**Hand-over after the visit to the campus operator**

They want a driverless electric shuttle bus for fixed routes between car parks, offices and a station. There is no driver's place. They drive on the right, so people board from the right. We expect to build 100 a year.

**Passengers**
- Seven seats and some standing room; payload 950 kg.
- Floor no more than 450 mm above the road, and it must not sink as the bus fills.
- A powered door at least 950 mm clear. Nothing may stand out more than 100 mm over the platform as it opens. Passengers must be able to open it without power.
- A button that stops the bus whatever its computers are doing.

**Size**
- At most 4.9 m long, 2.4 m wide and 3.0 m high, over everything.
- Gross mass within the 3.5 t class.
- Turns within 8 m radius.
- At least 140 mm above the road at normal ride height, for speed humps.

**Driving**
- 25 km/h, with 60 kW continuous traction power at 346 V nominal, which their service equipment is made for.
- Fully laden, it pulls away on a 20% ramp and holds 25 km/h on 10%.
- 70 km per charge at 20 km/h with the cabin heated or cooled.
- It must see people and vehicles all round.

**Surroundings**
- Outdoors all year, −10 to 40 °C. The cabin must keep rain out.
- It charges from their DC posts, which have GB/T 20234.3 plugs.

We have what any small vehicle builder has: plastics, machining, fabrication, composites, pressings and paint, in house or close by, and regular suppliers of forgings, castings, electronics and vehicle units.

## Design

## What the numbers ask for

I aim for 2,250 kg empty, so 3,200 kg laden, and assume an even split: 1,600 kg per axle, 7.85 kN per wheel.

- 20% ramp: 3,200 × 9.81 × 0.196 + 380 N rolling drag = 6.5 kN. On a 325 mm tyre radius that is 2,120 N m at the axle.
- 10% at 25 km/h: 3.5 kN, or 1,140 N m and 24 kW.
- Cornering at 0.5 g: 7.85 kN sideways per axle.

## Where everything goes

Benches stand over the axles, with equipment behind them. The floor between stays flat at 402 mm. Both ends share most of their frame and mouldings, which nearly halves the tooling for 100 buses.

| Choice | Taken | Alternative, and why it loses |
|---|---|---|
| Battery | Under the floor, between the axles | In an end bay: 256 kg of modules over one axle, in the inverter's place |
| Drive | Motor and gears on a rigid rear axle | Hub motors: each needs 1,060 N m on the ramp, inside a 406 mm bead seat beside the brake |
| Reduction | Two stages, 19:53 and 21:75 = 9.96 | One stage: 189 teeth, 504 mm across, reaches 252 mm below the axle; clearance allows 185 |
| Springs | Air, levelled | Steel at 1.5 Hz: 110 mm static deflection, 30% of it payload, so the floor sinks about 33 mm |
| Door | Two leaves that plug out 75 mm, then slide | Hinged: a 603 mm leaf sweeps the platform. Sliding inside: the leaf runs into the bench |
| Body | Welded steel cage, bonded skin | Pressed shell: a die set per panel, for 100 panels a year |

## A cage that steps over the wheels

Floor rails are 100 × 50 × 4 box. The pack (about 320 kg) and 300 kg of standing passengers, spread over the middle 1.6 m of the 2.7 m between the axles, give 6.1 / 2 × (1.35 − 0.4) = 2.9 kN m. Two rails see about 54 MPa, or 162 in a threefold bump, under half of S355's yield. The body's own weight, the rest of the payload, the step at the kick posts and weld fatigue are not in this sum, and must be worked out before release. Kick posts lead the end rails' bending down to the floor rails. Sleeves through the box sections let main bolts clamp solid steel.

## Moving axes: need against supply

| Axis | Needs | Gets |
|---|---|---|
| Rear wheels | 2,120 N m on the ramp | 1,580 rated, 3,190 peak |
| Steering rack | about 6 kN parked, estimated | 8 kN rated, 9 peak |
| Front strut | 7.85 × 578/555 = 8.2 kN | 10.3 kN at 10 bar |
| Rear air springs | 15.7 kN × 0.65 m = 10.2 kN m | 12 kN m |
| Door plug | 150 N moving, more on the seal | three actuators of 500 N |
| Door leaves | friction; one right- and left-hand screw balances them on a slope | 150 N rated |

The half shaft is weakest at its 27.4 mm necks: 16 × 1,595 N m / (π × 27.4³) = 395 MPa at peak, so it is quenched and tempered 42CrMo4. That yields in shear at about 430 MPa, which leaves little for notch and fatigue: both are still to be calculated, and may ask for a thicker shaft and spline. The layshaft's wheel is pressed on with 0.07 mm interference, which carries about 1,100 N m at a friction of 0.1. Peak torque there is 893 N m, so the tolerances must leave at least 0.057 mm. The short key alone would be crushed.

Taper rollers take the gears' thrust. Two guide leaves locate the axle lengthways and a Panhard rod sideways. In front, struts are bolted to the knuckles, which plate wishbones hold at the foot. The rack's ±57 mm turns the wheels 34° inside and 23° outside.

## What is made, and how

| Pieces | Material | Process, and what it asks |
|---|---|---|
| Cage, subframe | S355 | Sawn or bent box; straight mitres |
| Suspension lugs, arms, cheeks | S355 | Laser-cut flat plate |
| Most trays, pans, sheet brackets | S235 | Laser-cut; folds at 1.5 thicknesses inside |
| Knuckles | 42CrMo4 | Investment-cast, then ground and drilled |
| Gear case | A356 | Sand-cast; 2° draft, one pattern for both halves |
| Gears and their shafts | 16MnCr5 | Turned, hobbed, case-hardened, ground |
| Battery case | 6061, lid 5052 | Sawn and laser-cut, welded; lid screwed on |
| Moulded skin | ABS, 4 to 7 mm | Thermoformed; each panel leaves its mould along one pull |
| Floor boards, decks, back walls | Plywood | Routed |
| Seat cushions and backs | Foam | Moulded with its own skin |

Bought: motor, differential, bearings, struts, air springs, brakes, rack, wheels, glass, cell modules, inverter, climate unit, computers and sensors.

## Seeing, stopping and power

Two all-round lidars stand in the open at the nose. Two 120° units look out through the tail's corners. Radars, cameras and ultrasonic probes fill in.

The stop button's two closed channels hold a safety relay. Its contacts cut the inverter's torque, apply the brakes and, a second later, open the battery contactors. No software lies between.

Eight modules of 43.2 V and 122.4 Ah give 346 V and 42.3 kWh. Orange cables run from the pack to the rear bay. Signal looms run under the floor on the left. Coolant runs from pump to inverter, motor jacket and radiator. Cables and hoses hang slack where they cross to the axle and the door.

## Building and servicing it

Weld and paint the cage. Hang struts, subframe and the finished drive axle. Fit crash beams, decks, electronics and seats, then ceiling, door and battery. Bond the skin and glass, and fit wheels last. Each bench seat comes out with two screws and opens a window on the equipment bay. The climate unit's filter, fan and compressor are reached through a ceiling panel.

## Verdict on the brief

| Target | Result |
|---|---|
| Seven seats, 950 kg | Seats met, and standing room: 1.66 m of floor between the bulkheads, 1.92 m high. 950 kg is within the springs if the aimed mass and even split hold. Not shown for the frame: it needs the fuller sum named above, then a test |
| 3.5 t gross | Not shown: 3.2 t rests on my aim of 2,250 kg empty. The parts' masses must be added up; anything over 2,550 kg has to come out |
| 4.9 × 2.4 × 3.0 m | Met: about 4.40 × 2.11 × 2.68 over tow eye, lidars, cameras and antenna |
| Floor 450 mm | Met: 402 |
| Level when full | To be tested |
| Clearance 140 mm | Met: 160 under the leaf eyes |
| Door 950 clear, 100 out | On the right, as asked. Width to be checked: 1,075 between the open leaves' seals, but 955 with the shorter travel they need, if the tyre then clears. Reach met: 75 out |
| Door without power | To be tested |
| Turning 8 m | Met: 2.7 / sin 23° = 6.9 m at the outer wheel, about 7.3 at the nose |
| 25 km/h, 60 kW, 346 V | Speed and voltage met: the drive is rated for 30 km/h at 346 V. 60 kW **missed** at the wheels: the motor is rated for it, but 1,580 N m at 30 km/h is 40.5 kW. To ask the operator: is the motor's rating enough? 60 kW at 25 km/h takes 60,000 / 21.4 = 2,800 N m, hence a stronger motor or more reduction, and heavier gears and shafts |
| 20% and 10% ramps | Met on torque: 20% within the peak, 10% within the rating |
| 70 km | To be tested; estimate 28 kWh of 42.3 |
| All-round sight, stop button, −10 to 40 °C | To be tested |
| GB/T 20234.3 charging | Met: DC inlet at the right rear |
| Rain kept out | **Missed**: the bulkhead wings stop at least 17 mm short of the skin at the wheel wells and 52 mm below the shelf over them, and the roof's joints to pillars and brows are unsealed. Closed-cell foam from the wings to skin and shelf, and sealant in those joints, must close them |

Still open, and to be settled before release:
- ABS grows ten times as much as glass. Over the 1,436 mm side pane, 40 K makes nearly 5 mm of difference, and the bond is unproved for it. A pane that drops could injure someone: clips tied to the cage must hold each one that sits on ABS, and the bond must be tested hot and cold.
- Bumpers and the emergency door release are only bonded. They should be bolted.
- The rotor shaft runs in three bearings, so the far one must be well aligned.
- The open front leaf lies in the steered right tyre's sweep. The door therefore opens only with the steering centred, and steering is barred until it shuts. Power can fail in a bend, so each leaf must slide 60 mm less: 1,075 − 120 = 955 mm clear, to be checked against the tyre at full lock. Steering can then stay live, also when someone pulls the release on the move.
- Headroom under the door header is only 1.75 m, so its edge needs a soft pad.

The model below still lacks all this. Next:
1. Draw in the pane clips, shorter door travel, header pad, rain seals, and bolts for bumpers and door release. The model can't be released before that.
2. Get the operator's answer on 60 kW, also before release: a no means a stronger motor or more reduction, and heavier gears and shafts.
3. Add up the parts' masses, and work out the frame's fuller sum and the half shaft's notch and fatigue, all before release too.

design.py (build123d, millimetres) builds the pieces and their assembly, and ends with product, the parts list, where each made piece names the folder of its shop programs. Part 1 of 6:

FILE: design.py
"""Driverless battery shuttle with seven seats. The tail is at +x, the door on the +y side."""
import math
from bisect import bisect
from collections import defaultdict
from contextlib import contextmanager
from functools import cache
from itertools import accumulate

from build123d import *


# ---------------------------------------------------------------- main sizes
LENGTH, WIDTH, HEIGHT = 4330, 2060, 2630
AXLE_X = 2700 / 2
FRONT_TRACK, REAR_TRACK = 1721, 1728
WHEEL_R = 325
SIDES = (-1, 1)
BASE = (Align.CENTER, Align.CENTER, Align.MIN)
TOP = (Align.CENTER, Align.CENTER, Align.MAX)
HALF_TURN = Rot(0, 0, 180)
ENDS = (Location(), HALF_TURN)

# ---------------------------------------------------------------- skin sizes
WALL = 5
BROW_WALL, FLARE_WALL, BUMPER_WALL = 4, 6, 7
BOND = 0.2
UNDER, OVER = (-WALL, 0), (BOND, BOND + WALL)  # black shells; glass and blue mouldings lap over them
CABIN_X, CABIN_Y = 2132, 1002
NOSE_Z, WAIST_Z = 1060, 1000
NOSE_R, TUMBLEHOME_R, CAMBER_R = 2240, 6800, 10800
BUMPER_Z, BUMPER_R, FLARE_Z, FLARE_R = 560, 1800, 850, 6000
SILL_Z, SILL_CREASE_Z, SILL_TOP = 280, 345, 385
ARCH_X, ARCH_Z, ARCH_R, FLARE_TOE_X = 1360, 410, 415, 834
SEAM_X, SEAM = 720, 2
PANE_TOP = 2290
DOOR_X, DOOR_TOP = 610, 2215
DISPLAY_W, DISPLAY_H, DISPLAY_Z = 1250, 280, 1050
HATCH_X, HATCH_Z, HATCH = 570, 615, 190
CHARGE_AT, CHARGE_D = (1570, -900, 1145), 84
CUPS = {"upper": ((1950, -812, 703), 41, 53), "lower": ((2042, -830, 484), 32, 55)}  # place, half width, half height
CUP_WALL, CUP_DEPTH, PROBE_D, LAMP_HOLE, LAMP_BACK = 3, 75, 22, 44, 30
PROBES = [(x, s * y, 535) for s in SIDES for x, y in ((2164, 110), (2163, 330), (2149, 550))]
SLIT, SLIT_W = [(1785, -840, 858), (1866, -780, 808)], 16
LEDGE, LEDGE_W = [(2018, -847, 393), (2056, -800, 383)], 8
GRILLE_Y, GRILLE_Z, GRILLE_ROWS, GRILLE_PITCH = 700, (296, 486), (335, 390, 445), 146
LIDAR_AT, LIDAR_WINDOW, WINDOW_LAP = (1915, -926, 555), (84, 110), 5
NOSE_LIDAR, ARM_SLOT_X, ARM_SLOT = (2150, 400, 660), 2104, (120, 22)
LAMP_DOTS, DOT_D = [(1935, -655, 853), (1990, -565, 808), (2035, -465, 771), (2068, -358, 742), (2088, -245, 724), (2099, -130, 712)], 26
MARKER_AT, MARKER = (1560, -605, 2302), (56, 25, 26)
CAMERA_AT, END_CAMERA_AT = (1403, -1024, 908), (1700, 0, 2300)
ANTENNA_AT, ROOF_POD_AT = (1280, -40, 2525), (-550, -300, 2610)
LEAD_HOLE = 16

# Feature lines of the left rear quarter.
ROOF_RAIL = [(0, -757, 2494), (350, -760, 2487), (660, -767, 2465), (910, -781, 2421), (1100, -795, 2360), (1215, -804, 2303), (1295, -811, 2238)]
PILLAR_TOP = [ROOF_RAIL[-1], (1395, -745, 2292), (1484, -645, 2328)]
ROOF_END = [PILLAR_TOP[-1], (1446, -470, 2432), (1426, -240, 2474), (1420, -SEAM / 2, 2487)]
PILLAR_OUT = [(1378, -823, 2122), (1470, -846, 1902), (1575, -862, 1603), (1674, -855, 1314), (1772, -812, 1130), (1886, -726, 968), (1994, -581, 845),
              (2074, -350, 765), (2105, -SEAM / 2, 735)]
PILLAR_IN = [(2132, -SEAM / 2, 985), (2118, -240, 1000), (2057, -470, 1058), (1972, -620, 1152), (1859, -728, 1340), (1761, -766, 1575), (1657, -771, 1839),
             (1561, -748, 2083)]
SIDE_SEAM = [(-972, SILL_TOP), (-1000, 900), (-985, 1450), (-935, 1950), (-870, 2280), (-805, 2420), (-735, 2482)]
SIDE_LAP = [(SEAM_X, -735, 2482), (980, -755, 2436), (1215, -775, 2342), (1375, -795, 2200), (1500, -830, 1935), (1610, -845, 1615), (1708, -838, 1325),
            (1800, -795, 1150), (1880, -735, 1030)]
END_LAP = [(1885, -728, 1032), (1850, -750, 1200), (1820, -760, 1340), (1730, -782, 1575), (1658, -793, 1750), (1530, -770, 2070), (1455, -680, 2320)]
CORNER_SEAM = [(1817, -779, 889), (1867, -741, 996)]
END_PANE = [(1775, 0, 2215), (1772, -250, 2204), (1745, -480, 2178), (1662, -640, 2142), (1612, -705, 2096), (1604, -738, 2020), (1668, -762, 1839),
            (1771, -757, 1575), (1858, -722, 1362)]
END_SILL = [(1858, -722, 1362), (1926, -662, 1310), (2034, -505, 1266), (2105, -270, 1245), (2125, 0, 1238)]
END_LIGHT_TOP = [(1835, 0, 2150), (1828, -250, 2140), (1790, -480, 2115), (1715, -620, 2082), (1675, -675, 2030), (1690, -700, 1930), (1752, -718, 1750)]
END_LIGHT_FOOT = [(1752, -718, 1750), (1820, -712, 1575), (1885, -680, 1425), (1945, -630, 1368), (2035, -490, 1330), (2098, -265, 1312), (2118, 0, 1305)]
BELT = [(SEAM_X + SEAM, -995, 1308), (1000, -988, 1276), (1290, -962, 1254), (1500, -918, 1272), (1666, -858, 1308)]
QUARTER_PANE = [(1666, -858, 1308), (1566, -865, 1600), (1454, -848, 1918), (1385, -836, 2070), (1320, -830, 2170), (1205, -835, 2236), (1000, -855, 2274),
                (SEAM_X + SEAM, -868, PANE_TOP)]
QUARTER_LIGHT = [(1570, -897, 1365), (1490, -890, 1600), (1385, -870, 1900), (1320, -858, 2040), (1260, -853, 2125), (1160, -858, 2178), (990, -870, 2208),
                 (790, -882, 2222)]
SURROUND_TOP = [(0, -1000, 1254), (400, -1000, 1252), (725, -998, 1244), (900, -996, 1206), (1043, -990, 1148)]
SURROUND_FOOT = [(1043, -990, 1148), (940, -996, 1050), (880, -998, 965), (830, -1000, 900), (785, -1000, 864), (725, -1000, 850)]
BUMPER_SEAM = [(1697, -832, 968), (1740, -892, 862), (1826, -897, 768), (1903, -895, 688), (1962, -892, 605), (1990, -881, 496), (2002, -860, 387),
               (2005, -845, SILL_Z)]
# Flare and bumper, rib by rib: foot, crease, root on the cabin, softness of the crease.
FLARE_ROWS = [(1040, -1000, 200, 835, -1000, 200, 765, -955, 200, 0.05), (1040, -1010, 390, 828, -1012, 390, 765, -972, 390, 0.05),
              (1070, -1020, 530, 862, -1024, 590, 785, -985, 615, 0.05), (1140, -1025, 630, 975, -1030, 780, 900, -994, 845, 0.05),
              (1240, -1025, 690, 1150, -1028, 908, 1105, -985, 1005, 0.05), (1350, -1025, 700, 1355, -1025, 952, 1335, -958, 1062, 0.05),
              (1450, -1020, 640, 1545, -1015, 918, 1535, -912, 1032, 0.06), (1530, -1010, 520, 1700, -995, 830, 1695, -850, 955, 0.10),
              (1620, -995, 370, 1825, -965, 725, 1812, -778, 884, 0.17), (1745, -960, 220, 1935, -915, 660, 1900, -695, 824, 0.17),
              (1930, -890, 190, 2030, -835, 622, 1972, -590, 774, 0.10), (2070, -710, 190, 2110, -690, 600, 2035, -460, 730, 0.06),
              (2120, -480, 190, 2155, -480, 588, 2078, -310, 702, 0.05), (2128, -240, 190, 2164, -240, 582, 2096, -155, 687, 0.05),
              (2128, 0, 190, 2165, 0, 580, 2100, 0, 683, 0.05)]
FLARE_STEPS = (-1, -0.6, -0.31, -0.14, -0.052, 0, 0.058, 0.17, 0.4, 0.8, 1.3)


def pull(normal, along, depth):
    """The plane that a panel is drawn from and trimmed in: its own XY."""
    normal = Vector(normal).normalized()
    return Plane(normal * depth, Vector(along) - normal * normal.dot(Vector(along)), normal)


LENGTHWAYS, ACROSS, UP = (1, 0, 0), (0, 1, 0), (0, 0, 1)
SIDE_PULL, WALL_PULL, ROOF_PULL = pull((0, -1, 0), LENGTHWAYS, 600), pull((0, -1, 0.2), UP, 900), pull((0, -0.5, 1), LENGTHWAYS, 2100)
QUARTER_PULL, PILLAR_PULL = pull((0.25, -1, 0.15), UP, 1000), pull((0.8, -0.55, 0.2), (0, 0.6, 1), 1750)
FLARE_PULL, BUMPER_PULL, GRILLE_PULL = pull((0.2, -1, 0.2), (1, 0, 1), 1050), pull((1, 0, 0.25), ACROSS, 1850), pull((1, 0, -0.08), ACROSS, 1950)
BROW_PULL, APRON_PULL, END_PULL = pull((1, 0, 0.7), ACROSS, 2250), pull((1, 0, 0.09), ACROSS, 1700), pull((1, 0, 0.35), ACROSS, 2000)
SILL_SECTION, SILL_HOLLOW = [(0, 0), (40, 0), (47, 64), (13, 102), (0, 102)], [(4, 4), (36.5, 4), (42.5, 62.5), (11, 98), (4, 98)]
SILL_X, SILL_MITRE, LOCK_AT, FOAM_Z = 747, 58, (42, 0), 535

# ---------------------------------------------------------------- cage sizes
BEAM, POST, HEAVY_POST, BOW, STAY = (50, 100, 4), (50, 50, 3), (50, 50, 6), (50, 40, 2), (40, 40, 3)  # box sections: width, height, wall
EDGEWAYS, KICK_POST = (BOW[1], BOW[0], BOW[2]), (BEAM[1], BEAM[0], BEAM[2])
SLEEVES = {6: (12, 2.5), 8: (14, 2.5), 12: (20, 3.5), 14: (22, 3.75)}  # by bolt size: welded through a box section, so that the bolt clamps solid steel
SLEEVE_HOLE = {bolt: d for bolt, (d, _) in SLEEVES.items()}
PLY, PAN = 15, 2
EDGE_BREAK, BOLT_HOLE = 0.3, 15  # the chamfer on cut edges that a hand meets; holes up to this size are covered by their bolts
FRAME_TOP, DECK_FRAME, SHELF_FRAME, CEILING = 385, 775, 1280, 2330
FLOOR_Z, DECK_Z, SHELF_Z = FRAME_TOP + PAN + PLY, DECK_FRAME + PAN + PLY, SHELF_FRAME + PLY
FRAME_BOTTOM, END_RAIL_TOP = FRAME_TOP - BEAM[1], DECK_FRAME - STAY[1]
END_RAIL_Z = END_RAIL_TOP - BEAM[1]
RAIL_Y, SILL_Y, DECK_SIDE_Y, CANT_Y, SIDE_RAIL_Y = 525, 936, 880, 795, 950
BULKHEAD_X, CORNER_X, CORNER_Y, RAIL_END = 830, 1730, 745, 1926
POST_X, BAY_X = BULKHEAD_X + POST[0] / 2, SEAM_X - BOW[0] / 2
END_RAIL_X = BULKHEAD_X + POST[0]
BEARER_U, CEILING_XS, STRINGER_Y = 130, (-450, 0, 450), 300
FLOOR_PITCH, SEAT_BAR = 400, (40, 20)
MAIN_HOOP = dict(points=[(0, -SILL_Y, FRAME_TOP), (0, -1005, 1190), (0, -810, 2510), (0, 0, 2597), (0, 810, 2510), (0, 1005, 1190), (0, SILL_Y, FRAME_TOP)],
                 radii=[6400, 420, 4000, 420, 6400], section=EDGEWAYS)
END_HOOP = dict(points=[(CORNER_X, -CORNER_Y, DECK_FRAME), (CORNER_X, -CORNER_Y, 1340), (1285, -CORNER_Y, 2450), (1285, CORNER_Y, 2450), (CORNER_X, CORNER_Y, 1340),
                        (CORNER_X, CORNER_Y, DECK_FRAME)], radii=[330, 330, 330, 330], section=BOW)
HOOP_RAKE = math.degrees(math.atan2(CORNER_X - END_HOOP["points"][2][0], END_HOOP["points"][2][2] - END_HOOP["points"][1][2]))
STRINGER_FALL, WAIST_SWEEP, WAIST_RAIL_Z = 13, 12, SHELF_FRAME - 25
DISPLAY_RAIL_Z, DISPLAY_BOLTS = 880, (-560, 560)
CRASH_Z, CRASH_Y, END_PLATE, KNEE = 550, 700, 12, 90
CRASH_X = RAIL_END + END_PLATE + 25
RADIATOR_BOLTS, RADAR_BOLTS = (-430, -110), (120, 200)
HOUSING = dict(points=[(1540, END_RAIL_TOP - 3), (1660, END_RAIL_TOP - 3), (1800, 590), (1800, 300)], width=360, thickness=3)
HOUSING_Y, LIDAR_SEAT = RAIL_Y + (BEAM[0] + HOUSING["width"]) / 2, (1897, 891, 510)
LIDAR_YAW = 58  # each tail lidar sees from 2 degrees across the lane to 118 degrees round its side; the nose lidars see the rest
LIDAR_BRACKET = dict(points=[(HOUSING["points"][-1][0] + 7, 440), (HOUSING["points"][-1][0] + 7, LIDAR_SEAT[2] - 4), (1922, LIDAR_SEAT[2] - 4)], width=38, thickness=4)
LIDAR_ARM = dict(points=[(CRASH_X + 29, CRASH_Z - 20), (CRASH_X + 29, NOSE_LIDAR[2] - 4), (NOSE_LIDAR[0] + 25, NOSE_LIDAR[2] - 4)], width=110, thickness=4)
TRAY_X, TRAY_Z, TRAY_T = 1790, END_RAIL_Z + 8, 6
JACK_X, JACK_Z, KICK_MITRE, BRACE_X, HOOP_ROOT, STRINGER_Z = 700, 195, 20, 640, 1.63, 2564
KICK_Z = FRAME_BOTTOM + KICK_POST[0] / 2 * math.tan(math.radians(KICK_MITRE))
TOE_Y, TOE_Z, END_BEARER_X, END_BEARER_Y = 998, 425, 1180, 580
EARTH_STUDS = {"bay": (CORNER_X, 200, WAIST_RAIL_Z - POST[1] / 2), "axle": (1080, RAIL_Y, END_RAIL_Z)}
STAY_X, STAY_Y, CORNER_PAD_Y, TOWER_Y = 1030, 1014, 964, (RAIL_Y + DECK_SIDE_Y - STAY[0] / 2) / 2
CRASH_BEAM, CRASH_BOLT_U, END_PLATE_RISE, LIDAR_SCREWS, LIDAR_EARS = (50, 80, 5), 45, 72, [(0, -20), (0, 20)], [(0, -47), (0, 47)]

# ---------------------------------------------------------------- wheel corner sizes (z runs outward from the wheel's seat on the hub)
WHEEL_OFFSET, STUD_CIRCLE, RIM_SEAT_D, RIM_D = 50, 114.3, 406.4, 440  # 6.5J x 16 ET50, 5 x 114.3
FRONT_FACE, REAR_FACE = FRONT_TRACK / 2 + WHEEL_OFFSET, REAR_TRACK / 2 + WHEEL_OFFSET
FIT = 0.012  # k5 to m5 bearing seats
WHEEL_BEARING, SHAFT_BEARING, END_BEARING, TAPER_BEARING = (49, 88, 46), (30, 62, 17.25), (25, 62, 17), (50, 80, 20)  # DAC498846, 30206, 6305, 32010
RING_GRIP, RING_NIP, RING_RECESS = 0.06, 0.15, 3  # the wheel bearing's outer ring is pressed into its carrier, whose bolts clamp it before the flange seats
HUB_THREAD, HUB_SHOULDER, HUB_BLEND = 48, 64, 3
SPLINE_MODULE, SPLINE_TEETH, SPLINE_LENGTH, SPLINE_PLAY = 1, 30, 53, 0.14  # involute, on both ends of a half shaft
HALF_SHAFT_D = SPLINE_MODULE * (SPLINE_TEETH + 2)
NECK_D, NECK_LENGTH, NECK_R = 27.4, 12, 8  # behind each spline, for the hob to run out
HUB = dict(start=-88, outside=[(HUB_THREAD, 13), (WHEEL_BEARING[0] + FIT, WHEEL_BEARING[2]), (HUB_SHOULDER, 10), (144, 12), (67, 19)], inside=[(33, 70), (28.3, 30)])
HUB_BEARING_Z = HUB["start"] + HUB["outside"][0][1]
HUB_CARRIER = dict(start=-72 + RING_NIP, outside=[(148, 16 - RING_NIP), (108, 30)], inside=[(WHEEL_BEARING[1] - RING_GRIP, WHEEL_BEARING[2] - RING_RECESS - RING_NIP), (78, 3)])
PLATE_EDGE, SENSOR_ANGLE, SENSOR_SEAT, SENSOR_Z, SENSOR_D = 76, 150, 86, -81, 8
CARRIER_BOLTS, CALIPER_BOLTS = [(x * 44, y * 44) for x in SIDES for y in SIDES], [(90, -62), (90, 62)]
PLATE_Z, HUB_END, HUB_PIN_Z, HUB_WASHER = (-92, -72), HUB["start"] + sum(length for _, length in HUB["inside"]), 4, 3
BALL, TOP_MOUNT, TIE_BALL, PIVOT_Z = Vector(0, -135, -125), Vector(-30, 420, -285), Vector(-135, -33, -222), -530  # 3 degrees of caster
STUD_SEAT, LUG, TAPER = 25, 20, 1 / 8
BALL_STUD, TIE_STUD = dict(ball=35, neck=20, cone=22), dict(ball=30, neck=16, cone=19)
RACK_DROP = 20  # the tie rods point at the suspension's instant centre, so that toe stays within 0.1 degree over the stroke
STRUT_BOLTS, STRUT_LENGTH = [(60, -122), (105, -128)], (TOP_MOUNT - BALL).length
BUSH_X, BUSH_LENGTH, BUSH_D, BUSH_FIT, LUG_T, BALL_BOLTS = 130, 56, 36, 0.2, 8, [(0, -172), (-22, -228), (22, -228)]
ARM_SLEEVE = dict(start=-25, outside=[(45, 50)], inside=[(BUSH_D, 50)])
SUBFRAME_U, SUBFRAME_Y, SUBFRAME_Z, SUBFRAME_BOLT_U = 250, 300, WHEEL_R + BALL.Y, 200
RACK_BALL_Y, RACK_FEET_Y, PINION_Y, RACK_TRAVEL, RIDE_TRAVEL = 290, 150, 90, 57, 70
TIE_LENGTH = FRONT_FACE + TIE_BALL.Z - RACK_BALL_Y
RACK_Z = WHEEL_R + TIE_BALL.Y - RACK_DROP
RACK_FOOT = SUBFRAME_Z + POST[0] / 2 - RACK_Z
TOWER_T, MOUNT_CIRCLE, WHEEL_NUT_Z, PINION_X = 10, 55, 16, 22.1

# ---------------------------------------------------------------- drive axle sizes (x runs forward, y up, z to the right)
MODULE, HELIX, TEETH = 2.5, math.degrees(math.acos(15 / 16)), (19, 53, 21, 75)  # 9.96 : 1
BACKLASH = 0.25
LAYSHAFT_X = (TEETH[2] + TEETH[3]) * MODULE * 16 / 15 / 2
MOTOR_X = LAYSHAFT_X + (TEETH[0] + TEETH[1]) * MODULE * 16 / 15 / 2
CASE_R, CASE_WALL, CASE_DEPTH, CASE_Z, CASE_FLANGE, CASE_DRAFT, CASE_STOCK = (121, 67), 8, 75, 100, 12, 2, 4
CASE_BOLTS = [(x, s * y) for x, y in ((-117, 66), (-20, 133), (85, 117), (170, 95), (270, 66)) for s in SIDES]
CASE_DOWELS, CASE_PLUGS = [(128, -106), (128, 106)], [(72, 66), (0, 96)]  # right half: filler and breather; left half, turned over: level and drain
FEED_RIBS, FEED_RIB_R = [(x, s * y) for x, y in ((-58, 101), (199, 71)) for s in SIDES], 20  # they feed the flange from the thick side as the casting freezes
COVER_BOLTS = [(x * 28, y * 28) for x in SIDES for y in SIDES]
FLANGE_CIRCLE, FLANGE_SCREWS, CROWN_CIRCLE, MOTOR_CIRCLE = 68, 10, 78, 115
TIP_D = [z * MODULE * 16 / 15 + 2 * MODULE for z in TEETH]
ROTOR_SEAT, ROTOR_BORE, STATOR_D, STATOR_SHRINK = 29.98, 30, 210, 0.3
MOTOR_BORE = STATOR_D - STATOR_SHRINK
ROTOR_SHAFT = dict(start=-93, outside=[(30 + FIT, SHAFT_BEARING[2]), (38, 111.75), (TIP_D[0], 34), (38, 5.75), (30 + FIT, SHAFT_BEARING[2]), (ROTOR_SEAT, 287), (25 + FIT, 17), (20, 28)])
LAYSHAFT = dict(start=-93, outside=[(30 + FIT, SHAFT_BEARING[2]), (38, 51.75), (TIP_D[2], 49), (48, 13), (42.07, 30), (30 + FIT, 25)])
LAY_WHEEL = dict(start=38, outside=[(TIP_D[1], 30)], inside=[(42, 30)])
CROWN_WHEEL = dict(start=-22, outside=[(TIP_D[3], 45)], inside=[(132, 20), (172, 25)])
GEAR_FACES, HANDS = [(36, 70), (38, 68), (-24, 25), (-22, 23)], (1, -1, -1, 1)
LAY_KEY = dict(d=42, middle=53, length=28, width=12, height=8, depth=5)  # DIN 6885
LAY_SPACER = dict(start=68, outside=[(48, 7.75)], inside=[(30.1, 7.75)])
ROTOR_SPACER = dict(start=0, outside=[(38, 68.5)], inside=[(30.1, 68.5)])
ROTOR_Z = (93 + ROTOR_SPACER["outside"][0][1], 380 - ROTOR_SPACER["outside"][0][1])
ROTOR_KEY = dict(d=ROTOR_SEAT, middle=sum(ROTOR_Z) / 2, length=100, width=8, height=7, depth=4)  # DIN 6885; the shaft nut clamps the rotor between its spacers
BEARING_COVER = dict(start=-6, outside=[(61.95, 6), (94, 7)], inside=[(52, 6)])
TUBE_SOCKET, SOCKET_DEPTHS, MOTOR_STAY_T = 80.2, (5, 3), 5  # the axle tube is centred in its flange and in its end plate
AXLE_FLANGE = dict(start=-4, outside=[(79.95, 4), (160, 16)], inside=[(70, 20 - SOCKET_DEPTHS[0]), (TUBE_SOCKET, SOCKET_DEPTHS[0])])
TUBE_ROOT = CASE_Z + AXLE_FLANGE["outside"][1][1] - SOCKET_DEPTHS[0]
DRIVE_SHIELD = dict(start=93, outside=[(61.95, 7), (96, 14), (250, 12), (MOTOR_BORE - 0.05, 3)], inside=[(52, 14), (42, 22)])
MOTOR_HOUSING = dict(start=126, outside=[(250, 40), (238, 170), (250, 40)], inside=[(MOTOR_BORE, 250)])
WATER_JACKET = dict(start=146, outside=[(258, 210)], inside=[(250.1, 210)])
END_SHIELD = dict(start=372, outside=[(MOTOR_BORE - 0.05, 4), (250, 12), (100, 44)], inside=[(62, 26), (54, 2), (62, 32)])
AXLE_TUBE, HALF_SHAFT = (80, 8), 901
NIPPLE, PANHARD_TUBE = dict(start=-4, outside=[(16, 4), (22, 7), (18, 24)], inside=[(12, 35)]), (30, 3)
SHIELD_FACE, TERMINAL_Y, PHASE_XS = END_SHIELD["start"] + 16, 78, (-24, 0, 24)
TERMINAL_SCREWS = [(s * 52, TERMINAL_Y) for s in SIDES]
JACKET_PORTS, RESOLVER_PLUG_Z = {"inlet": (317, 210), "outlet": (185, 90)}, 418  # ports: z and angle; in low on one side, out at the top
EYE, LEAF_W, LEAF_T, EYE_R, LEAF_PIN = (700, 210), 45, 18, 41, 10
LEAF_TOP = EYE[1] + EYE_R + LEAF_T / 2
LEAF_LENGTH, EYE_WRAP, AXLE_SWING = AXLE_X - EYE[0] + 75, 295, 6
SADDLE_T, SADDLE_TAIL, CLAMP_T, SEAT_Z, U_BOLT_R, U_BOLT_Y = 8, 145, 15, 388, 47, 42
LEAF_PAD, U_BOLT_LEGS = (140, 130), [(s * U_BOLT_R, t * U_BOLT_Y) for s in SIDES for t in SIDES]
DAMPER_X, DAMPER_ZS, DAMPER_Y = 1470, (300, END_RAIL_Z + 50), RAIL_Y + 25 + BUSH_LENGTH / 2
PANHARD_STAY_Z, PANHARD_STAY_RISE, CLEVIS_REACH = 410, 15, 56
PANHARD_X, PANHARD_YS, PANHARD_Z = AXLE_X + SADDLE_TAIL + HEAVY_POST[0] + BUSH_LENGTH / 2, (-440, RAIL_Y), 300
PISTON_BOLTS, BELLOWS_BOLTS = [(-68, 0), (68, 0)], [(0, -55), (0, 55)]
U_BOLT = dict(points=[(-U_BOLT_R, 0, -126), (-U_BOLT_R, 0, U_BOLT_R), (U_BOLT_R, 0, U_BOLT_R), (U_BOLT_R, 0, -126)], radii=[U_BOLT_R] * 2, section=(14,))

# ---------------------------------------------------------------- battery sizes
PACK_X, PACK_Y, PACK_Z, PACK_WALL = 800, 465, 190, (30, 140, 3)
PACK_TOP, PACK_BOLTS, PACK_BAR = PACK_Z + PACK_WALL[1], range(-500, 501, 250), (50, 15)
MODULE_SIZE, MODULES = (670, 200, 115), [(x, y) for x in (-425, 265) for y in (-321, -107, 107, 321)]
PACK_ANGLE = (80, 60, 6)
PACK_PLUG_Y, PACK_PLUG_D, PACK_BAR_X, PACK_BOX_X = -200, 70, 560, 690
MODULE_RAIL, MODULE_SCREWS = 15, [(s * (MODULE_SIZE[0] / 2 - 8), t * 70) for s in SIDES for t in SIDES]
PACK_BOXES = {"Contactor box": ((326, 120, 100), (PACK_BOX_X, -214)), "Battery manager": ((326, 120, 45), (PACK_BOX_X, 214))}
PACK_RIB, PACK_RIB_XS, LID_XS, LID_YS = (110, 10), (-80, 615), range(-780, 781, 260), (-225, 0, 225)
LID_SCREWS = [(x, s * (PACK_Y - PACK_WALL[0] / 2)) for x in LID_XS for s in SIDES] + [(x, y) for x in (PACK_WALL[0] / 2 - PACK_X, PACK_X - 5) for y in LID_YS]
RIB_POSTS, RIB_POST_W, LID_T, LID_LINER, PACK_VENT_D = (-214, 0, 214), 40, 3, 1, 40
LID_SCREWS += [(x, y) for x in PACK_RIB_XS for y in RIB_POSTS]

# ---------------------------------------------------------------- door sizes
LEAF_R, LEAF_X, LEAF_ZS, LEAF_SKIN = 6650, (3, DOOR_X - 4), (392, DOOR_TOP - 5), 2
LEAF_WIDTH, LEAF_MIDDLE = LEAF_X[1] - LEAF_X[0], sum(LEAF_X) / 2
STILE, STILE_ZS, STILE_X = (30, 30, 3), (480, 2195), 270
STILE_R = LEAF_R - LEAF_SKIN - 0.1 - STILE[0] / 2
PLUG_TRAVEL, DOOR_TRAVEL = 75, 540
GUIDE_H, GUIDE_PITCH, RAIL_SHIM = 30, 60, 1  # profile rail of size 20 to ISO 12090, tapped M6 from its back; narrow blocks with four M5 on 36 x 32
BLOCK_SCREWS = [(s * 18, t * 16) for s in SIDES for t in SIDES]
CARRIAGE, CARRIAGE_X, CARRIAGE_Y = (100, 16), 812, 670
CARRIAGE_Z = CEILING - RAIL_SHIM - GUIDE_H - CARRIAGE[1]
DOOR_RAIL_Y, SCREW_Y, SCREW_Z, SCREW_BLOCK_X = 700, 640, 2215, 645
DOOR_RAIL_BOLTS, PLUG_RAIL_BOLTS = range(-690, 691, GUIDE_PITCH), (-GUIDE_PITCH, 0, GUIDE_PITCH)
DOOR_RAIL_LENGTH, PLUG_RAIL_LENGTH, PLUG_RAIL_Y, PLUG_BLOCK_Y = 1440, 160, 690, 652
CARRIER = dict(points=[(742, 2120), (742, CARRIAGE_Z - GUIDE_H), (674, CARRIAGE_Z - GUIDE_H)], width=170, thickness=8)
CARRIER_X, CARRIER_BLOCKS, DOOR_ARM, DOOR_ARM_Z, NUT_X, NUT_LUG = 89, (-48, 48), (60, 30, 3), 2160, 14, 6
CARRIER_SCREWS = [(DOOR_RAIL_Y + v, x + u) for x in CARRIER_BLOCKS for u, v in BLOCK_SCREWS]
DROP_X, DROP_Y, DROP_Z, DROP_REACH, DROP_YAW = 675, 850, 454, 165, 23
DROP_BAR = dict(points=[(0, -DROP_REACH, CARRIAGE_Z - 8), (0, -DROP_REACH, 2050), (0, 0, 1450), (0, 0, DROP_Z)], radii=[150, 150], section=(30, 3))
DROP_HEAD = (DROP_X + DROP_REACH * math.sin(math.radians(DROP_YAW)), DROP_Y - DROP_REACH * math.cos(math.radians(DROP_YAW)))
ROLLER_X, PLUG_ROD_Z = 575, -RAIL_SHIM - GUIDE_H - CARRIAGE[1] / 2
GUARD = dict(points=[(-128, 0), (-100, 0), (-100, 72), (100, 72), (100, 0), (128, 0)], width=360, thickness=2)
GUARD_AT, GUARD_SCREWS = (650, 725), [(s * 117, t * 150) for s in SIDES for t in SIDES]
DOOR_CONTROL_X, DOOR_CONTROL_Z, DOOR_CONTROL_D = 662, WAIST_Z, 30
DOOR_LIGHT_W, DOOR_LIGHT_ZS, RUNG_ZS = 490, (1400, 2150), (STILE_ZS[0], 1360, 2160)
GUIDE_SECTION = [(-10, 0), (10, 0), (10, -4), (7.5, -8), (10, -11), (10, -17.5), (-10, -17.5), (-10, -11), (-7.5, -8), (-10, -4)]
TRACK = dict(w=25, h=25, wall=4)
FOOT_SCREWS, PUSH_LUG, ACTUATOR_BOLTS, FLOOR_ACTUATOR_Y = [(-32, 0), (-58, 0)], (30, 30, 15), (420, 560), 195
SEAL_DEPTH, SEAL_SQUEEZE, SEAL_LAP, EDGE_SEAL = 14, 1.8, 12, (-2.5, 13)  # both seals are drawn free; shut, they are squeezed by 13 and 16%
HEADER = dict(points=[(300, CEILING - 1.5), (350, CEILING - 1.5), (400, 2150), (722, 2150), (722, 2175)], width=1380, thickness=1.5)

# ---------------------------------------------------------------- cabin sizes
SEAT_W, SEAT_PITCH, RECLINE, BACK_X, LINING_Y = 440, 490, 15, 1400, 740
SIDE_SEAT_Y = -715
SEAT_BASE = dict(points=[(-535, FLOOR_Z), (-490, FLOOR_Z), (-490, DECK_Z - 3), (2.3, DECK_Z - 3), (2.3 + 600 * math.tan(math.radians(RECLINE)), DECK_Z + 597)],
                 width=SEAT_PITCH + 10, thickness=3)
BACK_BRACKET = dict(points=[(300 * math.tan(math.radians(RECLINE)), 300), (0, 0), (150, 0)], width=60, thickness=4)
BACK_PLACE = Pos(BACK_X, 0, DECK_Z) * Rot(0, RECLINE, 0) * Plane((0, 0, 0), (0, -1, 0), (-1, 0, 0)).location  # y up the wall, z toward the passenger
BRACKET_X, BRACKET_Y, BRACKET_SCREWS = BACK_X + PLY / math.cos(math.radians(RECLINE)), 245, (150, 280)
BRACKET_FEET = [(BRACKET_X + x, s * BRACKET_Y) for s in SIDES for x in (100, 135)]
SHELF_X, SHELF_GAP, SHELF_PORT, PILOT, METAL_PILOT, RIVET_NUT_D, SERVICE_WINDOW = 1540, 15, (1800, -620), 3.5, 4.2, 7, 380
COVER_SECTION = [(-35, -30), (-32, -30), (-32, 0), (32, 0), (32, -12), (35, -12), (35, 3), (-35, 3)]
HANDRAIL = dict(points=[(CEILING_XS[0], 0, 0), (CEILING_XS[0], 0, -130), (CEILING_XS[2], 0, -130), (CEILING_XS[2], 0, 0)], radii=[75, 75], section=(25,))
HANDRAIL_YS, CLIMATE_BOLTS, HEADER_SCREW_Y, VENT_Y, VENT_SCREWS, SCREEN_SCREWS = (-690, 220), (-600, 100), 322, -250, (-190, 190), (-150, 150)
OUTER_BEARER_BOLTS = [*(PLUG_RAIL_Y + y for y in PLUG_RAIL_BOLTS), *CLIMATE_BOLTS, *HANDRAIL_YS]
BELT_BAR, BELT_BAR_Y, BELT_BOLTS = (30, 15), 750, [(48, s * (SEAT_W / 2 + 12)) for s in SIDES]
BELT_BAR_X = AXLE_X - BEARER_U - (STAY[0] + BELT_BAR[0]) / 2
CUSHION_X, BELT_X, BELT_YS = 1095, BELT_BAR_X - BELT_BOLTS[0][0], [k * SEAT_PITCH + y for k in (-1, 0, 1) for _, y in BELT_BOLTS]
DOME_CAMERA, CABIN_SCREEN, CEILING_LAMP = (1140, 480), (1120, 0), (700, 0)
END_DISPLAY_X, SMART_CAMERA = 1880, (2020, -60)
CEILING_LEADS = [(s * x, s * y) for s in SIDES for x, y in (DOME_CAMERA, CABIN_SCREEN, CEILING_LAMP)]
COMPUTER_TRAY = dict(points=[(-350, 0), (-310, 0), (-310, 150), (310, 150), (310, 0), (350, 0)], width=280, thickness=2)
COMPUTER_TRAY_AT, BOARD, BOARD_HOLES, BOARD_XS = (1700, 0), (120, 80), [(x * 55, y * 35) for x in SIDES for y in SIDES], (-200, 0, 200)
TRAY_FEET = [(COMPUTER_TRAY_AT[0] + s * 110, t * 335) for s in SIDES for t in SIDES]
FOOT, LINER, COVER_LENGTH, STOP_AT = 4, 4, 760, (-480, 1220)
SEAT_PAN = dict(points=[(-545, 0), (0, 0), (600 * math.tan(math.radians(RECLINE)), 600)], width=SEAT_PITCH - 2, thickness=3)
SEAT_BOLTS = [(BELT_X - BACK_X + x, y) for x, y in BELT_BOLTS]
SEAT_FOOT, WING_PORT, WING_PORT_D, MASTER_SWITCH_AT, RELEASE_AT = (60, 40, 5), (900, 1000), 40, (535, 660), (820, 1130)
SEAT_BASE_SCREWS, SEAT_FEET = [(-515, s * 200) for s in SIDES], [(140, s * (SEAT_BASE["width"] / 2 + 3 + SEAT_FOOT[1] / 2)) for s in SIDES]
# Bought units: length, width, height, and where each stands, seen from its own end of the shuttle.
BAY_HUBS = {"Ethernet switch": ((140, 80, 40), (1940, -190)), "Fuse box": ((140, 80, 50), (1940, 190))}
REAR_BAY = {"Inverter": ((300, 240, 110), (1750, 400)), "Distribution box": ((300, 240, 120), (1750, 0)), "Converter": ((240, 200, 80), (1740, -400)),
            "Coolant tank": ((90, 100, 220), (1645, 650)), **BAY_HUBS}
FRONT_BAY = {"Computer": ((220, 240, 90), (1700, -150), (1700, 150)), "Domain controller": ((220, 170, 60), (1712, -520)), "Auxiliary battery": ((260, 175, 190), (1712, 520)),
             "Inertial unit": ((100, 80, 50), (1940, 0)), "Safety relay": ((90, 70, 80), (1915, -400)), **BAY_HUBS}
REAR_TRAY = {"Air supply": ((260, 160, 150), (TRAY_X, 310)), "Air tank": ((300, 150, 150), (TRAY_X, -40)), "Coolant pump": ((130, 80, 90), (TRAY_X, -350))}
FRONT_TRAY = {"Brake modulator": ((200, 150, 150), (TRAY_X, 310)), "Steering pump": ((240, 140, 140), (TRAY_X, 0)), "Horn": ((90, 80, 60), (TRAY_X, -330))}
DECK_PORTS, PORT_D = [(1556, s * 415) for s in SIDES], 110
HEAVY_WIDTH, DECK_NUT_D, BUMPER_PORT, LINING_PORT = 170, 9, (2030, 190), (1635, 1060)
DECK_EDGE = [(1880, 722), (1945, 520), (2000, 470), (2055, 310), (2085, 130)]
DECK_CORNER = [(1904, -720), (1934, -635), (1962, -515)]  # where the bumper, not the apron, lies level with the deck
BAFFLE, BAFFLE_Y = 25, 737
BAFFLE_EDGE = [(1895, DECK_Z), (1812, 886), (1812, 896), (1860, 896), (1856, 1004), (1869, 1012), (1869, 1060), (1852, SHELF_FRAME)]
FAN_AT, FAN_D, FAN_SCREWS = (1625, -300), 116, [(s * 58, t * 58) for s in SIDES for t in SIDES]
SERVICE_AT, SERVICE_D = (1625, -630), 130
STRUT_PORTS = (140, [(AXLE_X + TOP_MOUNT.X, s * (FRONT_FACE + TOP_MOUNT.Z)) for s in SIDES])


# ---------------------------------------------------------------- the two master surfaces
def cabin(x, y, z):
    """1 on the cabin: a rounded box with raked ends, tumblehome and a cambered roof."""
    half_length = CABIN_X - (min(z, 2800) - NOSE_Z) ** 2 / (2 * NOSE_R)
    half_width = CABIN_Y - (z - WAIST_Z) ** 2 / (2 * TUMBLEHOME_R)
    return abs(x / half_length) ** 5 + abs(y / half_width) ** 2.4 + abs(z / (HEIGHT - x * x / (2 * CAMBER_R))) ** 28


def skirt(x, y, z):
    """1 on the upright faces of flares and bumpers."""
    half_length = LENGTH / 2 - (z - BUMPER_Z) ** 2 / (2 * BUMPER_R)
    half_width = WIDTH / 2 - (z - FLARE_Z) ** 2 / (2 * FLARE_R)
    return abs(x / half_length) ** 9 + abs(y / half_width) ** 4.5


def slope(surface, point):
    x, y, z = point
    return Vector(*(math.log(surface(x + i, y + j, z + k) / surface(x - i, y - j, z - k)) / 2 for i, j, k in ((1, 0, 0), (0, 1, 0), (0, 0, 1))))


def on(surface, point, lift=0):
    """The place on the surface next to the point, lifted along the normal."""
    point = Vector(point)
    for _ in range(5):
        rise = slope(surface, point)
        point -= rise * (math.log(surface(*point)) / rise.dot(rise))
    return point + rise.normalized() * lift


def halved(rows):
    """The rows with one more between each two, on a fair curve."""
    beyond = lambda a, b, c: [3 * u - 3 * v + w for u, v, w in zip(a, b, c)]
    wide = [beyond(*rows[:3]), *rows, beyond(*rows[:-4:-1])]
    middles = [tuple((9 * (b + c) - a - d) / 16 for a, b, c, d in zip(*wide[k:k + 4])) for k in range(len(rows) - 1)]
    return [row for two in zip(rows, middles) for row in two] + [rows[-1]]


def faired(rows):
    """Twice as many rows, with the corners cut."""
    rows = halved(rows)
    return [rows[0], *(tuple((u + 4 * v + w) / 6 for u, v, w in zip(*rows[k:k + 3])) for k in range(len(rows) - 2)), rows[-1]]


def both_sides(line):
    """A line that ends on the centre plane, carried on to the right side."""
    return [*line, *[(x, -y, z) for x, y, z in line[-2::-1]]]


def both_ends(line):
    """A line that starts amidships, with its front half before it."""
    return [*[(-x, y, z) for x, y, z in line[:0:-1]], *line]


@cache
def cabin_ribs():
    """Arches that fan out from nose to tail: points and normals at even steps."""
    def reach(fan, tilt):
        way, low, high = (math.sin(fan) * math.cos(tilt), math.sin(tilt) / 2.5, math.cos(fan) * math.cos(tilt)), 0, 3400
        for _ in range(22):
            r = (low + high) / 2
            low, high = (r, high) if cabin(way[0] * r, way[1] * r, way[2] * r) < 1 else (low, r)
        return [v * low for v in way]

    ribs = []
    for fan in range(-78, 79, 4):
        fine = [reach(math.radians(fan), math.radians(tilt)) for tilt in range(85)]
        run = [0, *accumulate(map(math.dist, fine, fine[1:]))]
        spots = [(min(bisect(run, s), len(run) - 1), s) for s in (run[-1] * k / 18 for k in range(18, -1, -1))]
        half = [on(cabin, Vector(fine[k]) + (Vector(fine[k - 1]) - Vector(fine[k])) * ((run[k] - s) / (run[k] - run[k - 1]))) for k, s in spots]
        ribs.append([(Vector(p), slope(cabin, p).normalized()) for p in both_sides(half)])
    return ribs


@cache
def flare_ribs():
    """Sections of the band that runs over one wheel, round the bumper and over the other."""
    left = []
    for row in faired(FLARE_ROWS):
        foot, crease, root = Vector(row[:3]), on(skirt, row[3:6]), on(cabin, row[6:9], -WALL - 2)
        shares = [((math.hypot(t, row[9]) - t) / 2, (math.hypot(t, row[9]) + t) / 2) for t in FLARE_STEPS]
        left.append([on(skirt, crease + (foot - crease) * down) + (root - crease) * up for down, up in shares])
    grid = left + [[Vector(p.X, -p.Y, p.Z) for p in rib] for rib in left[-2::-1]]
    near = lambda items, k: (items[max(k - 1, 0)], items[k], items[min(k + 1, len(items) - 1)])
    tangent = lambda a, b, c: (b - a) * ((c - b).length ** 2 + 1e-6) + (c - b) * ((b - a).length ** 2 + 1e-6)
    return [[(p, tangent(*(other[j] for other in near(grid, i))).normalized().cross(tangent(*near(rib, j)).normalized()).normalized())
             for j, p in enumerate(rib)] for i, rib in enumerate(grid)]


def handles(points):
    """The Bezier points of the fair curve through these points."""
    lines = []
    for values in zip(*points):
        rates = [0] * len(values)
        for _ in range(16):
            inside = [(3 * (c - a) - p - q) / 4 for a, c, p, q in zip(values, values[2:], rates, rates[2:])]
            rates = [2 * (values[1] - values[0]) - inside[0], *inside, 2 * (values[-1] - values[-2]) - inside[-1]]
        lines.append([value + rate * k / 3 for value, rate in zip(values, rates) for k in (-1, 0, 1)][1:-1])
    return list(zip(*lines))


@cache
def net(ribs, lift):
    rows = [handles([tuple(p + n * lift) for p, n in rib]) for rib in ribs()]
    return [handles(column) for column in zip(*rows)]


def patches(grid):
    return [Face.make_bezier_surface([list(row[j:j + 4]) for row in grid[i:i + 4]]) for i in range(0, len(grid) - 1, 3) for j in range(0, len(grid[0]) - 1, 3)]


def shell(ribs, layer, plane, box, floor=0):
    """A layer of skin, lofted through the ribs, as far as it lies over a box in the plane."""
    frame = [(*axis, -axis.dot(plane.origin)) for axis in (plane.x_dir, plane.y_dir, plane.z_dir)]
    grids = [[[tuple(a * x + b * y + c * z + d for a, b, c, d in frame) for x, y, z in row] for row in net(ribs, lift)] for lift in layer]
    over = [(i, j) for i, row in enumerate(grids[0]) for j, (x, y, z) in enumerate(row)
            if box.min.X - 60 < x < box.max.X + 60 and box.min.Y - 60 < y < box.max.Y + 60 and z > floor]
    rows, columns = (slice(min(k) // 3 * 3, max(k) // 3 * 3 + 4) for k in zip(*over))
    grids = [[row[columns] for row in grid[rows]] for grid in grids]
    rims = [[grid[k] for grid in turned] for turned in (grids, [list(zip(*grid)) for grid in grids]) for k in (0, -1)]
    return Solid(Shell([face for grid in grids + rims for face in patches(grid)])).fix()


def panel(ribs, layer, plane, trim):
    """The skin over a trim sketch, with its edges cut along the pull."""
    with BuildPart() as part:
        add(shell(ribs, layer, plane, trim.sketch.bounding_box()), clean=False)
        extrude(trim.sketch, amount=WIDTH / 2, dir=UP, mode=Mode.INTERSECT, clean=False)
    return part.part


@cache
def flare_surface():
    return Shell(patches(net(flare_ribs, 0)))


def flare_spot(point):
    """The place on flare or bumper next to the point, and the normal there."""
    near = sorted(flare_surface().faces(), key=lambda face: (face.position_at(0.5, 0.5) - Vector(point)).length)[:12]
    face = min(near, key=lambda face: face.distance_to(point))
    spot = face.closest_points(Vertex(*point))[0]
    normal = face.normal_at(spot)
    return spot, normal * math.copysign(1, normal.dot(spot))


def on_flare(point, lift=0):
    spot, normal = flare_spot(point)
    return spot + normal * lift


def traced(line, lift=0):
    """A feature line laid on the cabin."""
    return [on(cabin, p, lift) for p in (halved(line) if len(line) > 2 else line)]


def moved(line, x=0, y=0, z=0):
    return [Vector(p) + Vector(x, y, z) for p in line]


def flipped(line):
    return [(x, -y, z) for x, y, z in line[::-1]]


def outline(plane, *lines, radius=0):
    """The face inside these lines, seen along a pull; straight edges join their ends."""
    flat = [[Vector(*tuple(plane.to_local_coords(Vector(p)))[:2]) for p in line] for line in lines]
    edges = []
    for line, after in zip(flat, flat[1:] + flat[:1]):
        meets = (line[-1] - after[0]).length < 3
        if len(line) > 1:
            edges.append(Edge.make_spline(line[:-1] + [after[0] if meets else line[-1]]))
        if not meets:
            edges.append(Edge.make_line(line[-1], after[0]))
    if radius:
        short = [edge.trim(radius / edge.length, 1 - radius / edge.length) for edge in edges]
        edges = [e for a, b, whole in zip(short, short[1:] + short[:1], edges) for e in (a, Edge.make_bezier(a @ 1, whole @ 1, b @ 0))]
    face = Face(Wire(edges))
    return face if face.normal_at().Z > 0 else -face


def flare_root(first, last):
    return [on(cabin, row[6:9], -WALL) for row in faired(FLARE_ROWS)[first:last + 1]]


def bumper_seam(shift):
    return [on_flare(p, -FLARE_WALL) for p in moved(halved(BUMPER_SEAM), shift, shift)]


def seen(plane, points):
    return [tuple(plane.to_local_coords(Vector(p)))[:2] for p in points]


def other_hand(piece):
    with BuildPart() as part:
        add(piece, clean=False)
        mirror(about=Plane.XZ, mode=Mode.REPLACE)
    return part.part


def right(plane):
    """Where the other hand of a piece lies, across the centre plane."""
    return Plane(*((v.X, -v.Y, v.Z) for v in (plane.origin, plane.x_dir, plane.z_dir))).location


# ---------------------------------------------------------------- black shells
def flank(x, z, lift=0):
    """The point of the cabin's left side at x and z."""
    y = -(CABIN_Y - (z - WAIST_Z) ** 2 / (2 * TUMBLEHOME_R)) * (1 - cabin(x, 0, z)) ** (1 / 2.4)
    return Vector(x, y, z) + slope(cabin, (x, y, z)).normalized() * lift


def opening(x, width, low, high, radius):
    """A rounded rectangle of the side, in the side panel's trim plane."""
    (a, _), (b, _) = seen(WALL_PULL, [flank(x, low), flank(x, high)])
    with BuildSketch(mode=Mode.PRIVATE) as sketch:
        with Locations(((a + b) / 2, -x)):
            RectangleRounded(b - a, width, radius)
    return sketch.sketch


def side_outline():
    x = SEAM_X - SEAM / 2
    return outline(WALL_PULL, [flank(-x, 2480), flank(0, 2510), flank(x, 2480)], [flank(x, SILL_TOP), flank(0, SILL_TOP + 4), flank(-x, SILL_TOP)])


def make_side_panel():
    with BuildSketch() as trim:
        add(side_outline())
        add(opening(0, 1300, 1395, 2225, 40), mode=Mode.SUBTRACT)
        add(opening(0, DISPLAY_W - 40, DISPLAY_Z - DISPLAY_H / 2 + 20, DISPLAY_Z + DISPLAY_H / 2 - 20, 10), mode=Mode.SUBTRACT)
        add(opening(HATCH_X - 1.5, HATCH + 9, HATCH_Z - HATCH / 2 - 3, HATCH_Z + HATCH / 2 + 3, 15), mode=Mode.SUBTRACT)
    return panel(cabin_ribs, UNDER, WALL_PULL, trim)


def make_door_surround():
    with BuildSketch() as trim:
        add(side_outline())
        add(opening(0, 2 * DOOR_X, 0, DOOR_TOP, 8), mode=Mode.SUBTRACT)
        with Locations(seen(WALL_PULL, [flank(t * DOOR_CONTROL_X, DOOR_CONTROL_Z) for t in SIDES])):
            Circle(DOOR_CONTROL_D / 2, mode=Mode.SUBTRACT)
    return panel(cabin_ribs, UNDER, WALL_PULL, trim)


@cache
def quarter_panel(inlet):
    edge = [(SEAM_X + SEAM / 2, *tuple(on(cabin, (SEAM_X, y, z), -WALL))[1:]) for y, z in halved(SIDE_SEAM)]
    with BuildSketch() as trim:
        add(outline(QUARTER_PULL, edge, [edge[-1], *traced(SIDE_LAP, -WALL)[1:]], flare_root(2, 16)[::-1]))
        add(outline(QUARTER_PULL, traced(QUARTER_LIGHT), traced([(790, -990, 1368), (1200, -970, 1325), QUARTER_LIGHT[0]]), radius=30), mode=Mode.SUBTRACT)
        if inlet:
            with Locations(seen(QUARTER_PULL, [CHARGE_AT])):
                Circle(CHARGE_D / 2, mode=Mode.SUBTRACT)
    return panel(cabin_ribs, UNDER, QUARTER_PULL, trim)


def make_quarter_panel_a():
    return quarter_panel(False)


def make_quarter_panel_b():
    return other_hand(quarter_panel(False))


def make_charge_quarter_panel():
    return other_hand(quarter_panel(True))

def make_brow():
    lap, light = traced(END_LAP[4:]), traced(both_sides(END_LIGHT_TOP[::-1]))
    top = traced(both_sides([END_LAP[-1], (1440, -530, 2415), (1425, -280, 2472), (1420, 0, 2487)]))
    with BuildSketch() as trim:
        add(outline(BROW_PULL, lap, top, flipped(lap), light[::-1]))
        with Locations(seen(BROW_PULL, [on(cabin, p) for p in (MARKER_AT, END_CAMERA_AT, *flipped([MARKER_AT]))])):
            Circle(LEAD_HOLE / 2, mode=Mode.SUBTRACT)
    return panel(cabin_ribs, (-BROW_WALL, 0), BROW_PULL, trim)


def make_apron():
    lap, light = traced(moved(END_LAP[:5], 3, 0, -8), -WALL), traced(both_sides(moved(END_LIGHT_FOOT, 3, 0, -8)))
    root = both_sides(moved(flare_root(16, 16), 3, 3, -2) + flare_root(17, 28))
    with BuildSketch() as trim:
        add(outline(APRON_PULL, lap, light, flipped(lap), root[::-1], radius=5))
        with Locations(seen(APRON_PULL, [on(cabin, p) for p in LAMP_DOTS + flipped(LAMP_DOTS)])):
            Circle(DOT_D / 2, mode=Mode.SUBTRACT)
    return panel(cabin_ribs, UNDER, APRON_PULL, trim)


# ---------------------------------------------------------------- blue mouldings
def make_roof_half():
    ends = [traced(line) for line in (PILLAR_TOP, ROOF_END)]
    rail, ridge = traced(both_ends(ROOF_RAIL)), traced(both_ends([(0, -SEAM / 2, HEIGHT), (720, -SEAM / 2, 2604), ROOF_END[-1]]))
    with BuildSketch() as trim:
        add(outline(ROOF_PULL, rail, *ends, ridge[::-1], *[[(-x, y, z) for x, y, z in line[::-1]] for line in ends[::-1]]))
        with Locations(seen(ROOF_PULL, [on(cabin, spot, WALL / 2) for spot in (ANTENNA_AT, ROOF_POD_AT)])):
            Circle(LEAD_HOLE / 2 + 1, mode=Mode.SUBTRACT)
    return panel(cabin_ribs, OVER, ROOF_PULL, trim)


@cache
def make_pillar_a():
    """Corner pillar and half of the sweep under the end window."""
    top = moved(PILLAR_TOP, 2, -1, -3)
    with BuildSketch() as trim:
        add(outline(PILLAR_PULL, traced([top[0], *PILLAR_OUT]), traced([PILLAR_OUT[-1], (2123, -SEAM / 2, 860), PILLAR_IN[0]]), traced([*PILLAR_IN, top[-1]]),
                    traced(top[::-1])))
    return panel(cabin_ribs, OVER, PILLAR_PULL, trim)


def make_pillar_b():
    return other_hand(make_pillar_a())


def lidar_window(inset):
    spot, normal = flare_spot(LIDAR_AT)
    face = Plane(spot, Vector(UP).cross(normal), normal)
    corners = [face.from_local_coords((u * (LIDAR_WINDOW[0] / 2 - inset) - 10 * v, v * (LIDAR_WINDOW[1] / 2 - inset))) for u, v in ((-1, -1), (1, -1), (1, 1), (-1, 1))]
    return outline(FLARE_PULL, *([p] for p in corners), radius=6 + 1.5 * inset)


@cache
def flare(camera):
    side = lambda x, z: on(skirt, (x, on(skirt, (x, -1000, z)).Y, z))
    arch = [(ARCH_X + ARCH_R, SILL_Z), *[(ARCH_X + ARCH_R * math.cos(math.radians(a)), ARCH_Z + ARCH_R * math.sin(math.radians(a))) for a in range(0, 181, 15)],
            (ARCH_X - ARCH_R, SILL_Z)]
    tuck = [rib[-2][0] * 0.36 + rib[-1][0] * 0.64 for rib in flare_ribs()[2:14]]
    seam = bumper_seam(-1)
    with BuildSketch() as trim:
        add(outline(FLARE_PULL, [*moved(tuck[:1], z=8), *tuck[1:], seam[0]], seam, [seam[-1], side(1900, SILL_Z), side(*arch[0])], [side(*p) for p in arch],
                    [side(FLARE_TOE_X, SILL_Z)], [side(FLARE_TOE_X, SILL_CREASE_Z)], radius=4))
        if camera:
            with Locations(seen(FLARE_PULL, [CAMERA_AT])):
                Circle(LEAD_HOLE / 2, mode=Mode.SUBTRACT)
        else:
            add(lidar_window(WINDOW_LAP), mode=Mode.SUBTRACT)
    return panel(flare_ribs, (-FLARE_WALL, 0), FLARE_PULL, trim)


def make_flare_a():
    return flare(False)


def make_flare_b():
    return other_hand(flare(False))


def make_camera_flare_a():
    return flare(True)


def make_camera_flare_b():
    return other_hand(flare(True))


def slit(ends, play):
    a, b = map(Vector, seen(BUMPER_PULL, ends))
    return SlotCenterPoint((a + b) / 2, b, SLIT_W - play, mode=Mode.PRIVATE)


def grille_outline(plane, inset):
    low, high = GRILLE_Z[0] + inset, GRILLE_Z[1] - inset
    lines = [both_sides([on(skirt, (2150 - 60 * k ** 4, -k * (GRILLE_Y - inset), z)) for k in (1, 0.85, 0.6, 0.3, 0)]) for z in (low, high)]
    return outline(plane, lines[0], lines[1][::-1], radius=25)


def make_grille():
    with BuildSketch() as trim:
        add(grille_outline(GRILLE_PULL, 0))
        for z in GRILLE_ROWS:
            with Locations(seen(GRILLE_PULL, [on(skirt, (2150, k * GRILLE_PITCH, z)) for k in range(-4, 5)])):
                SlotOverall(GRILLE_PITCH - 26, 19, mode=Mode.SUBTRACT)
    return panel(flare_ribs, OVER, GRILLE_PULL, trim)


def make_reflex_lens_a():
    with BuildSketch() as trim:
        add(slit(SLIT, 0.3))
    return panel(flare_ribs, (-12, -2), BUMPER_PULL, trim)


def make_reflex_lens_b():
    return other_hand(make_reflex_lens_a())


@cache
def make_corner_ledge_a():
    """The small step under the lower cup."""
    with BuildSketch() as trim:
        add(slit(LEDGE, SLIT_W - LEDGE_W))
    return panel(flare_ribs, OVER, BUMPER_PULL, trim)


def make_corner_ledge_b():
    return other_hand(make_corner_ledge_a())


def cup_floor(which):
    return Pos(*(round(v, 1) for v in BUMPER_PULL.to_local_coords(Vector(CUPS[which][0])) - Vector(0, 0, CUP_DEPTH)))


@cache
def cup(which):
    """A recess of the bumper corner, flush with the skin, with a lamp in its floor."""
    _, half_width, half_height = CUPS[which]
    with BuildPart() as part:
        with BuildSketch() as rim:
            Ellipse(half_width - BOND, half_height - BOND)
        extrude(amount=2 * CUP_DEPTH + 40)
        add(shell(flare_ribs, (-0.5, 20), Plane(BUMPER_PULL.location * cup_floor(which)), rim.sketch.bounding_box(), -60), mode=Mode.SUBTRACT)
        add(part.solids().sort_by(Axis.Z)[0], mode=Mode.REPLACE)
        with BuildSketch(Plane.XY.offset(CUP_WALL)):
            Ellipse(half_width - CUP_WALL, half_height - CUP_WALL)
        extrude(amount=3 * CUP_DEPTH, mode=Mode.SUBTRACT)
        Hole(LAMP_HOLE / 2)
    return part.part


def make_upper_cup_a():
    return cup("upper")


def make_upper_cup_b():
    return other_hand(cup("upper"))


def make_lower_cup_a():
    return cup("lower")


def make_lower_cup_b():
    return other_hand(cup("lower"))


def make_lidar_window_a():
    with BuildSketch() as trim:
        add(lidar_window(0))
    return panel(flare_ribs, (BOND, BOND + 2), FLARE_PULL, trim)


def make_lidar_window_b():
    return other_hand(make_lidar_window_a())


def bumper(nose):
    seam = bumper_seam(1)
    tuck = both_sides([seam[0], *[rib[-2][0] * 0.36 + rib[-1][0] * 0.64 for rib in flare_ribs()[15:29]]])
    foot = both_sides([seam[-1], *[on(skirt, (x, y, SILL_Z)) for x, y in ((2055, -785), (2095, -700), (2125, -570), (2140, -400), (2143, -200), (2143, 0))]])
    with BuildSketch() as trim:
        add(outline(BUMPER_PULL, seam, foot, flipped(seam), tuck[::-1]))
        for place, half_width, half_height in CUPS.values():
            with Locations(seen(BUMPER_PULL, [place, *flipped([place])])):
                Ellipse(half_width, half_height, mode=Mode.SUBTRACT)
        with Locations(seen(BUMPER_PULL, PROBES)):
            Circle(PROBE_D / 2, mode=Mode.SUBTRACT)
        add([slit(SLIT, 0), slit(flipped(SLIT), 0), grille_outline(BUMPER_PULL, 18)], mode=Mode.SUBTRACT)
        if nose:
            with Locations(seen(BUMPER_PULL, [(ARM_SLOT_X, s * NOSE_LIDAR[1], NOSE_LIDAR[2] + 1) for s in SIDES])):
                RectangleRounded(*ARM_SLOT, 6, mode=Mode.SUBTRACT)
    return panel(flare_ribs, (-BUMPER_WALL, 0), BUMPER_PULL, trim)


def make_bumper():
    return bumper(False)


def make_nose_bumper():
    return bumper(True)


def make_display_surround():
    front = [(-x, y, z) for x, y, z in SURROUND_FOOT[::-1]]
    with BuildSketch() as trim:
        add(outline(SIDE_PULL, both_ends(SURROUND_TOP), SURROUND_FOOT, front, radius=14))
        with Locations((0, DISPLAY_Z)):
            RectangleRounded(DISPLAY_W + 4, DISPLAY_H + 4, 8, mode=Mode.SUBTRACT)
    return panel(cabin_ribs, OVER, SIDE_PULL, trim)


# ---------------------------------------------------------------- glass
def pane(plane, *lines):
    with BuildSketch() as trim:
        add(outline(plane, *lines))
    return panel(cabin_ribs, OVER, plane, trim)


def make_side_pane():
    x = SEAM_X - SEAM
    return pane(SIDE_PULL, [(-x, 0, 1308), (0, 0, 1338), (x, 0, 1308)], [(x, 0, PANE_TOP)], [(-x, 0, PANE_TOP)])


@cache
def make_quarter_pane_a():
    return pane(SIDE_PULL, BELT, QUARTER_PANE)


def make_quarter_pane_b():
    return other_hand(make_quarter_pane_a())


def make_end_pane():
    return pane(END_PULL, traced(both_sides(END_PANE[::-1])), traced(both_sides(END_SILL))[::-1])


def on_cabin(point, lift):
    """A place on the cabin: z along the normal, x toward the tail."""
    normal = slope(cabin, on(cabin, point)).normalized()
    return Plane(on(cabin, point, lift), Vector(LENGTHWAYS) - normal * normal.X, normal).location


@cache
def make_marker_lamp_a():
    length, width, _ = MARKER
    with BuildPart() as part:
        with BuildSketch(Plane.XZ.offset(0.5)) as drop:
            with BuildLine():
                Bezier((-length, 0), (-length, -0.7 * width), (length, -1.9 * width), (length, 0))
                Line((length, 0), (-length, 0))
            make_face()
        revolve(axis=Axis((0, -0.5, 0), LENGTHWAYS))
        add(shell(cabin_ribs, (BOND, 45), Plane(on_cabin(MARKER_AT, 4)), drop.sketch.bounding_box(), -100), mode=Mode.INTERSECT)
    return part.part


def make_marker_lamp_b():
    return other_hand(make_marker_lamp_a())


# ---------------------------------------------------------------- features that many pieces share
def block(xs, ys, zs, mode=Mode.ADD):
    with Locations((sum(xs) / 2, sum(ys) / 2, sum(zs) / 2)):
        Box(*(abs(b - a) for a, b in (xs, ys, zs)), mode=mode)


def rod(d, start, end, mode=Mode.ADD):
    way = Vector(end) - Vector(start)
    with Locations(Plane(start, z_dir=way)):
        Cylinder(d / 2, way.length, align=BASE, mode=mode)
